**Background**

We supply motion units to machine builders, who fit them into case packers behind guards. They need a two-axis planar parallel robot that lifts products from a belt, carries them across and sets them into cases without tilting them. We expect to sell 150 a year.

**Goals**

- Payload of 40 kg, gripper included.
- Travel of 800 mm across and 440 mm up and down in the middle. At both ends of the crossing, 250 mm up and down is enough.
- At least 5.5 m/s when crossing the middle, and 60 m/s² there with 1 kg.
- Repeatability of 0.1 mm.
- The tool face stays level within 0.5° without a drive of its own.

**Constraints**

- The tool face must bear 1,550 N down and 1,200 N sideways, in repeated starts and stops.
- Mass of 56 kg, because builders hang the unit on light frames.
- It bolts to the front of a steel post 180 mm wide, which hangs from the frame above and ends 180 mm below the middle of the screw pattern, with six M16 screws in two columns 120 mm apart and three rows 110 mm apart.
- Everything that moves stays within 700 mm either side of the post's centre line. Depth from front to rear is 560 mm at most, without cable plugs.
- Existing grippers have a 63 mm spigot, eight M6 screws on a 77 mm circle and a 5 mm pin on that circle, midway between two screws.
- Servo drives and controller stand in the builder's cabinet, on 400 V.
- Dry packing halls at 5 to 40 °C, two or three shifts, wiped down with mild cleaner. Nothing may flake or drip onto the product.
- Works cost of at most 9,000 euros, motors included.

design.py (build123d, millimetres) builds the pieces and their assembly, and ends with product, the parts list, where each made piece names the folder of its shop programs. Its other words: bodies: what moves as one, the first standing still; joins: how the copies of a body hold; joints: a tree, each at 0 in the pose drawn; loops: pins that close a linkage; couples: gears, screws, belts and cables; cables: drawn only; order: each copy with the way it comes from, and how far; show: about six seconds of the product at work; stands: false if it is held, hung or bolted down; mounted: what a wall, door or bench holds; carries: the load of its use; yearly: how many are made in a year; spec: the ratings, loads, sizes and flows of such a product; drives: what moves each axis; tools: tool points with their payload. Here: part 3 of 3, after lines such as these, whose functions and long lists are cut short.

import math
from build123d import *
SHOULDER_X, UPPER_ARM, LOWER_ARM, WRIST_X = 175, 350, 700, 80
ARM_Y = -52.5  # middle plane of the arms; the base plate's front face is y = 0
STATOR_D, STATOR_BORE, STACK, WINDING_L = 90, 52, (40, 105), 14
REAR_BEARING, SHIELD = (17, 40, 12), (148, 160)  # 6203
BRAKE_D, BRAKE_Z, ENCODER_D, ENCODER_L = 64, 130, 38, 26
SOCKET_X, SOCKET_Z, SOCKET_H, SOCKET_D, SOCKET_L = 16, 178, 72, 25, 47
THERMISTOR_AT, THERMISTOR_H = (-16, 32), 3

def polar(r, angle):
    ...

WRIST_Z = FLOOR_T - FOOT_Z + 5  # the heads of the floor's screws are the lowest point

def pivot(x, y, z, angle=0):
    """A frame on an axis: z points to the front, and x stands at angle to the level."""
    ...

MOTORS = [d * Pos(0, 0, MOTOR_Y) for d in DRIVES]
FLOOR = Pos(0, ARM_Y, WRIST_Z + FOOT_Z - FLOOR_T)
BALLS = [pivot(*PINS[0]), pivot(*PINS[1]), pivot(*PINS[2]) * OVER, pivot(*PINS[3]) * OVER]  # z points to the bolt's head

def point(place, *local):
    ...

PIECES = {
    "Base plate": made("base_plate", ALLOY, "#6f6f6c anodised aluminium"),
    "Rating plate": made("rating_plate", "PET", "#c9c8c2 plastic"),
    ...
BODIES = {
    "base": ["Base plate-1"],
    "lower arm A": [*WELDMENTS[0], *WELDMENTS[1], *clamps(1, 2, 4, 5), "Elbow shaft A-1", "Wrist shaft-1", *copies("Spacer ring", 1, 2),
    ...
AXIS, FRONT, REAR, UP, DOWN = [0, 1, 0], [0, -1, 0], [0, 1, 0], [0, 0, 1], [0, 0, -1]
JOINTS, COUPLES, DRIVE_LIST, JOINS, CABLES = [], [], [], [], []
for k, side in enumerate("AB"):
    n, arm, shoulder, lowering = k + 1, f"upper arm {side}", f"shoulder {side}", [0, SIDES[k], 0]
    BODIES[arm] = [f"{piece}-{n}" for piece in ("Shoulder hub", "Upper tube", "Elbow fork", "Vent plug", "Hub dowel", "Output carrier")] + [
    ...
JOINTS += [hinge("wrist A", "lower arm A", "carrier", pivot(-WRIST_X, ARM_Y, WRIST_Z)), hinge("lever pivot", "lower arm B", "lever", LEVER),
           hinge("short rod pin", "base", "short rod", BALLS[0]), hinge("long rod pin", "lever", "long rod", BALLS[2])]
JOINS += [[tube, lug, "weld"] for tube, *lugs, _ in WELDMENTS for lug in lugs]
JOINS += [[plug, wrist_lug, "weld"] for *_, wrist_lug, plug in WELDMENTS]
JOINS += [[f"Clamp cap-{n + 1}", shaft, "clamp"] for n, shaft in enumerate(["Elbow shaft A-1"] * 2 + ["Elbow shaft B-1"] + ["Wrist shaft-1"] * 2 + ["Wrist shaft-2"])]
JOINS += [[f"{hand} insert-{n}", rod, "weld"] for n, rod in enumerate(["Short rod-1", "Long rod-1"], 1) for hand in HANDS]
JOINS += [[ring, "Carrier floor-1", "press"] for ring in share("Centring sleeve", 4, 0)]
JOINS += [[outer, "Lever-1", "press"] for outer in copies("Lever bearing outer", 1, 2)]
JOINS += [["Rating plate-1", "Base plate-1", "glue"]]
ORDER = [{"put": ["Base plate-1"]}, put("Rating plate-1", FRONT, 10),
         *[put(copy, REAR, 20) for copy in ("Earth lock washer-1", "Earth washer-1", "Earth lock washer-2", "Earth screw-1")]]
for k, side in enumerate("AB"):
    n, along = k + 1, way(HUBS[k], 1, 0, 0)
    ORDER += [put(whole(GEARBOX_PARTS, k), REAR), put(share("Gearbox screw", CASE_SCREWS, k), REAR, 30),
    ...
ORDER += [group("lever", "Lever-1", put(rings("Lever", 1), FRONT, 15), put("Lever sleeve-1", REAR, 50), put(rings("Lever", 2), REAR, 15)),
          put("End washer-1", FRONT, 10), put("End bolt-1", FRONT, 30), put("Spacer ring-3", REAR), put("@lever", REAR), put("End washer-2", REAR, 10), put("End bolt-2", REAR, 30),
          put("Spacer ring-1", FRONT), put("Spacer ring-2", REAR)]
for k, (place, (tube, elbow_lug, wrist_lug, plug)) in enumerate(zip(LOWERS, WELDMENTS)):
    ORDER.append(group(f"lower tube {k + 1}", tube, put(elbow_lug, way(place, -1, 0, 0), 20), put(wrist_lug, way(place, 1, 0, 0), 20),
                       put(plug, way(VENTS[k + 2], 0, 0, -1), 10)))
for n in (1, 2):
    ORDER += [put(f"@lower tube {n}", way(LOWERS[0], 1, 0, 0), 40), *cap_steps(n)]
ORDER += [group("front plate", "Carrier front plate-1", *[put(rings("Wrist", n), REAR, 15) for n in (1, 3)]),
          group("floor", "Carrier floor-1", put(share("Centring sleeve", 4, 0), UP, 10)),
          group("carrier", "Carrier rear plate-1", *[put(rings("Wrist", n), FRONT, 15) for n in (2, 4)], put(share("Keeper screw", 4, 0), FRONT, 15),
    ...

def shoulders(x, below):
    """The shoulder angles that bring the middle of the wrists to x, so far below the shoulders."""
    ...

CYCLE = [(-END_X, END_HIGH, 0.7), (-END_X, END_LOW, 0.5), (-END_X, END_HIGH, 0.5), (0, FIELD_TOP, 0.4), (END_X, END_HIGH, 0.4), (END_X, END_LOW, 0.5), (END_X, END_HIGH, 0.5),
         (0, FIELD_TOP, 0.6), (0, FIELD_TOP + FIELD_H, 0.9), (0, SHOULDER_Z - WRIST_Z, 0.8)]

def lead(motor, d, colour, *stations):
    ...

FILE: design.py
# Supply, for each of the two drives. The servo drives stand in the machine's cabinet; its cables plug into the motor's two keyed M23 sockets.
#   400 V three-phase, 4.8 A at standstill: servo drive - power socket (30 A contacts) - U, V, W of 1.5 mm2 - winding; earth to the rear shield
#   The drive's current limit is 10.3 A, which holds the torque to 450 N m at the gearbox's output; the motor itself bears 17 A
#   24 V DC, 0.75 A: the drive's brake output - power socket - two leads of 0.5 mm2 - brake magnet
#   7 to 12 V DC, 60 mA: the drive's encoder input - encoder socket - six-core cable - encoder; two leads from the same socket - the winding's PTC
#   The machine's earth wire goes under the earth screw on the base plate; fuses and the braking resistor are in the cabinet; the robot works behind the machine's guard
#   The stop circuit lies in the cabinet: two channels take the torque off both drives and drop the brake supply, which closes the brakes
INWARD, FORWARD, CONTACT_Y, HEAD_Z = (0, -1, 0), (0, 0, -1), SOCKET_H - 4, STACK[1] + WINDING_L


def to_winding(x, back, high):
    bend = SOCKET_Z + back - SHIELD[1] - 2
    return ((x, CONTACT_Y, SOCKET_Z + back), INWARD), ((x, high + bend, SOCKET_Z + back), INWARD), ((x, high, SHIELD[1] + 2), FORWARD), ((x, high, SHIELD[0] - 2), FORWARD)


for motor in MOTORS:
    CABLES += [lead(motor, 2.4, colour, *to_winding(SOCKET_X + dx, -4, 36.5), ((SOCKET_X + dx, 33, HEAD_Z), FORWARD)) for dx, colour in ((-2.6, "brown"), (0, "black"), (2.6, "grey"))]
    CABLES += [lead(motor, 1.4, colour, *to_winding(SOCKET_X + dx, 0, 33), ((*polar(BRAKE_D / 2, 64 - 2 * dx), BRAKE_Z + 6), (*polar(-1, 64), -0.5))) for dx, colour in ((-1, "red"), (1, "blue"))]
    CABLES.append(lead(motor, 2.4, "yellow", ((SOCKET_X + 4, CONTACT_Y, SOCKET_Z + 4), INWARD), ((SOCKET_X + 4, 40, SOCKET_Z + 4), INWARD), ((26, 20, SHIELD[1]), FORWARD)))
    CABLES += [lead(motor, 1.2, "white", *to_winding(-SOCKET_X + dx, -4, 35), ((THERMISTOR_AT[0] + dx, THERMISTOR_AT[1], HEAD_Z + THERMISTOR_H), FORWARD)) for dx in (-1, 1)]
    CABLES.append(lead(motor, 4, "green", ((-SOCKET_X, CONTACT_Y, SOCKET_Z + 2), INWARD), ((-SOCKET_X, 40, SOCKET_Z + 2), INWARD), ((*polar(ENCODER_D / 2, 120), SOCKET_Z + 2), (*polar(-1, 120), 0))))

product = {
    "name": "Two-axis planar parallel robot, 800 mm, 40 kg",
    "yearly": 150,
    "pieces": PIECES,
    "bodies": BODIES,
    "joins": JOINS,
    "joints": JOINTS,
    "loops": [{"between": ["lower arm B", "carrier"], "at": point(pivot(WRIST_X, ARM_Y, WRIST_Z)), "axis": AXIS},
              {"between": ["short rod", "lever"], "at": point(BALLS[1]), "axis": AXIS},
              {"between": ["long rod", "carrier"], "at": point(BALLS[3]), "axis": AXIS}],
    "couples": COUPLES,
    "drives": DRIVE_LIST,
    "tools": [{"on": "Carrier floor-1", "at": point(FLOOR), "payload_kg": 40}],
    "carries": [{"on": ["Carrier floor-1"], "newtons": 392}],
    "cables": CABLES,
    "order": ORDER,
    "show": [{"move": shoulders(x, below), "seconds": seconds} for x, below, seconds in CYCLE],
    "stands": False,
    "mounted": ["Base plate-1"],
    # The structure's design loads: 40 kg lifted and swung with the drives' peak torque. At the ends of the field the current limit allows less
    "spec": {"grams": 56000, "volts": 400, "loads": [{"on": "Carrier floor-1", "newtons": 1550, "way": DOWN, "at": point(FLOOR)},
                                                    {"on": "Carrier floor-1", "newtons": 1200, "way": [1, 0, 0], "at": point(FLOOR)}]},
}
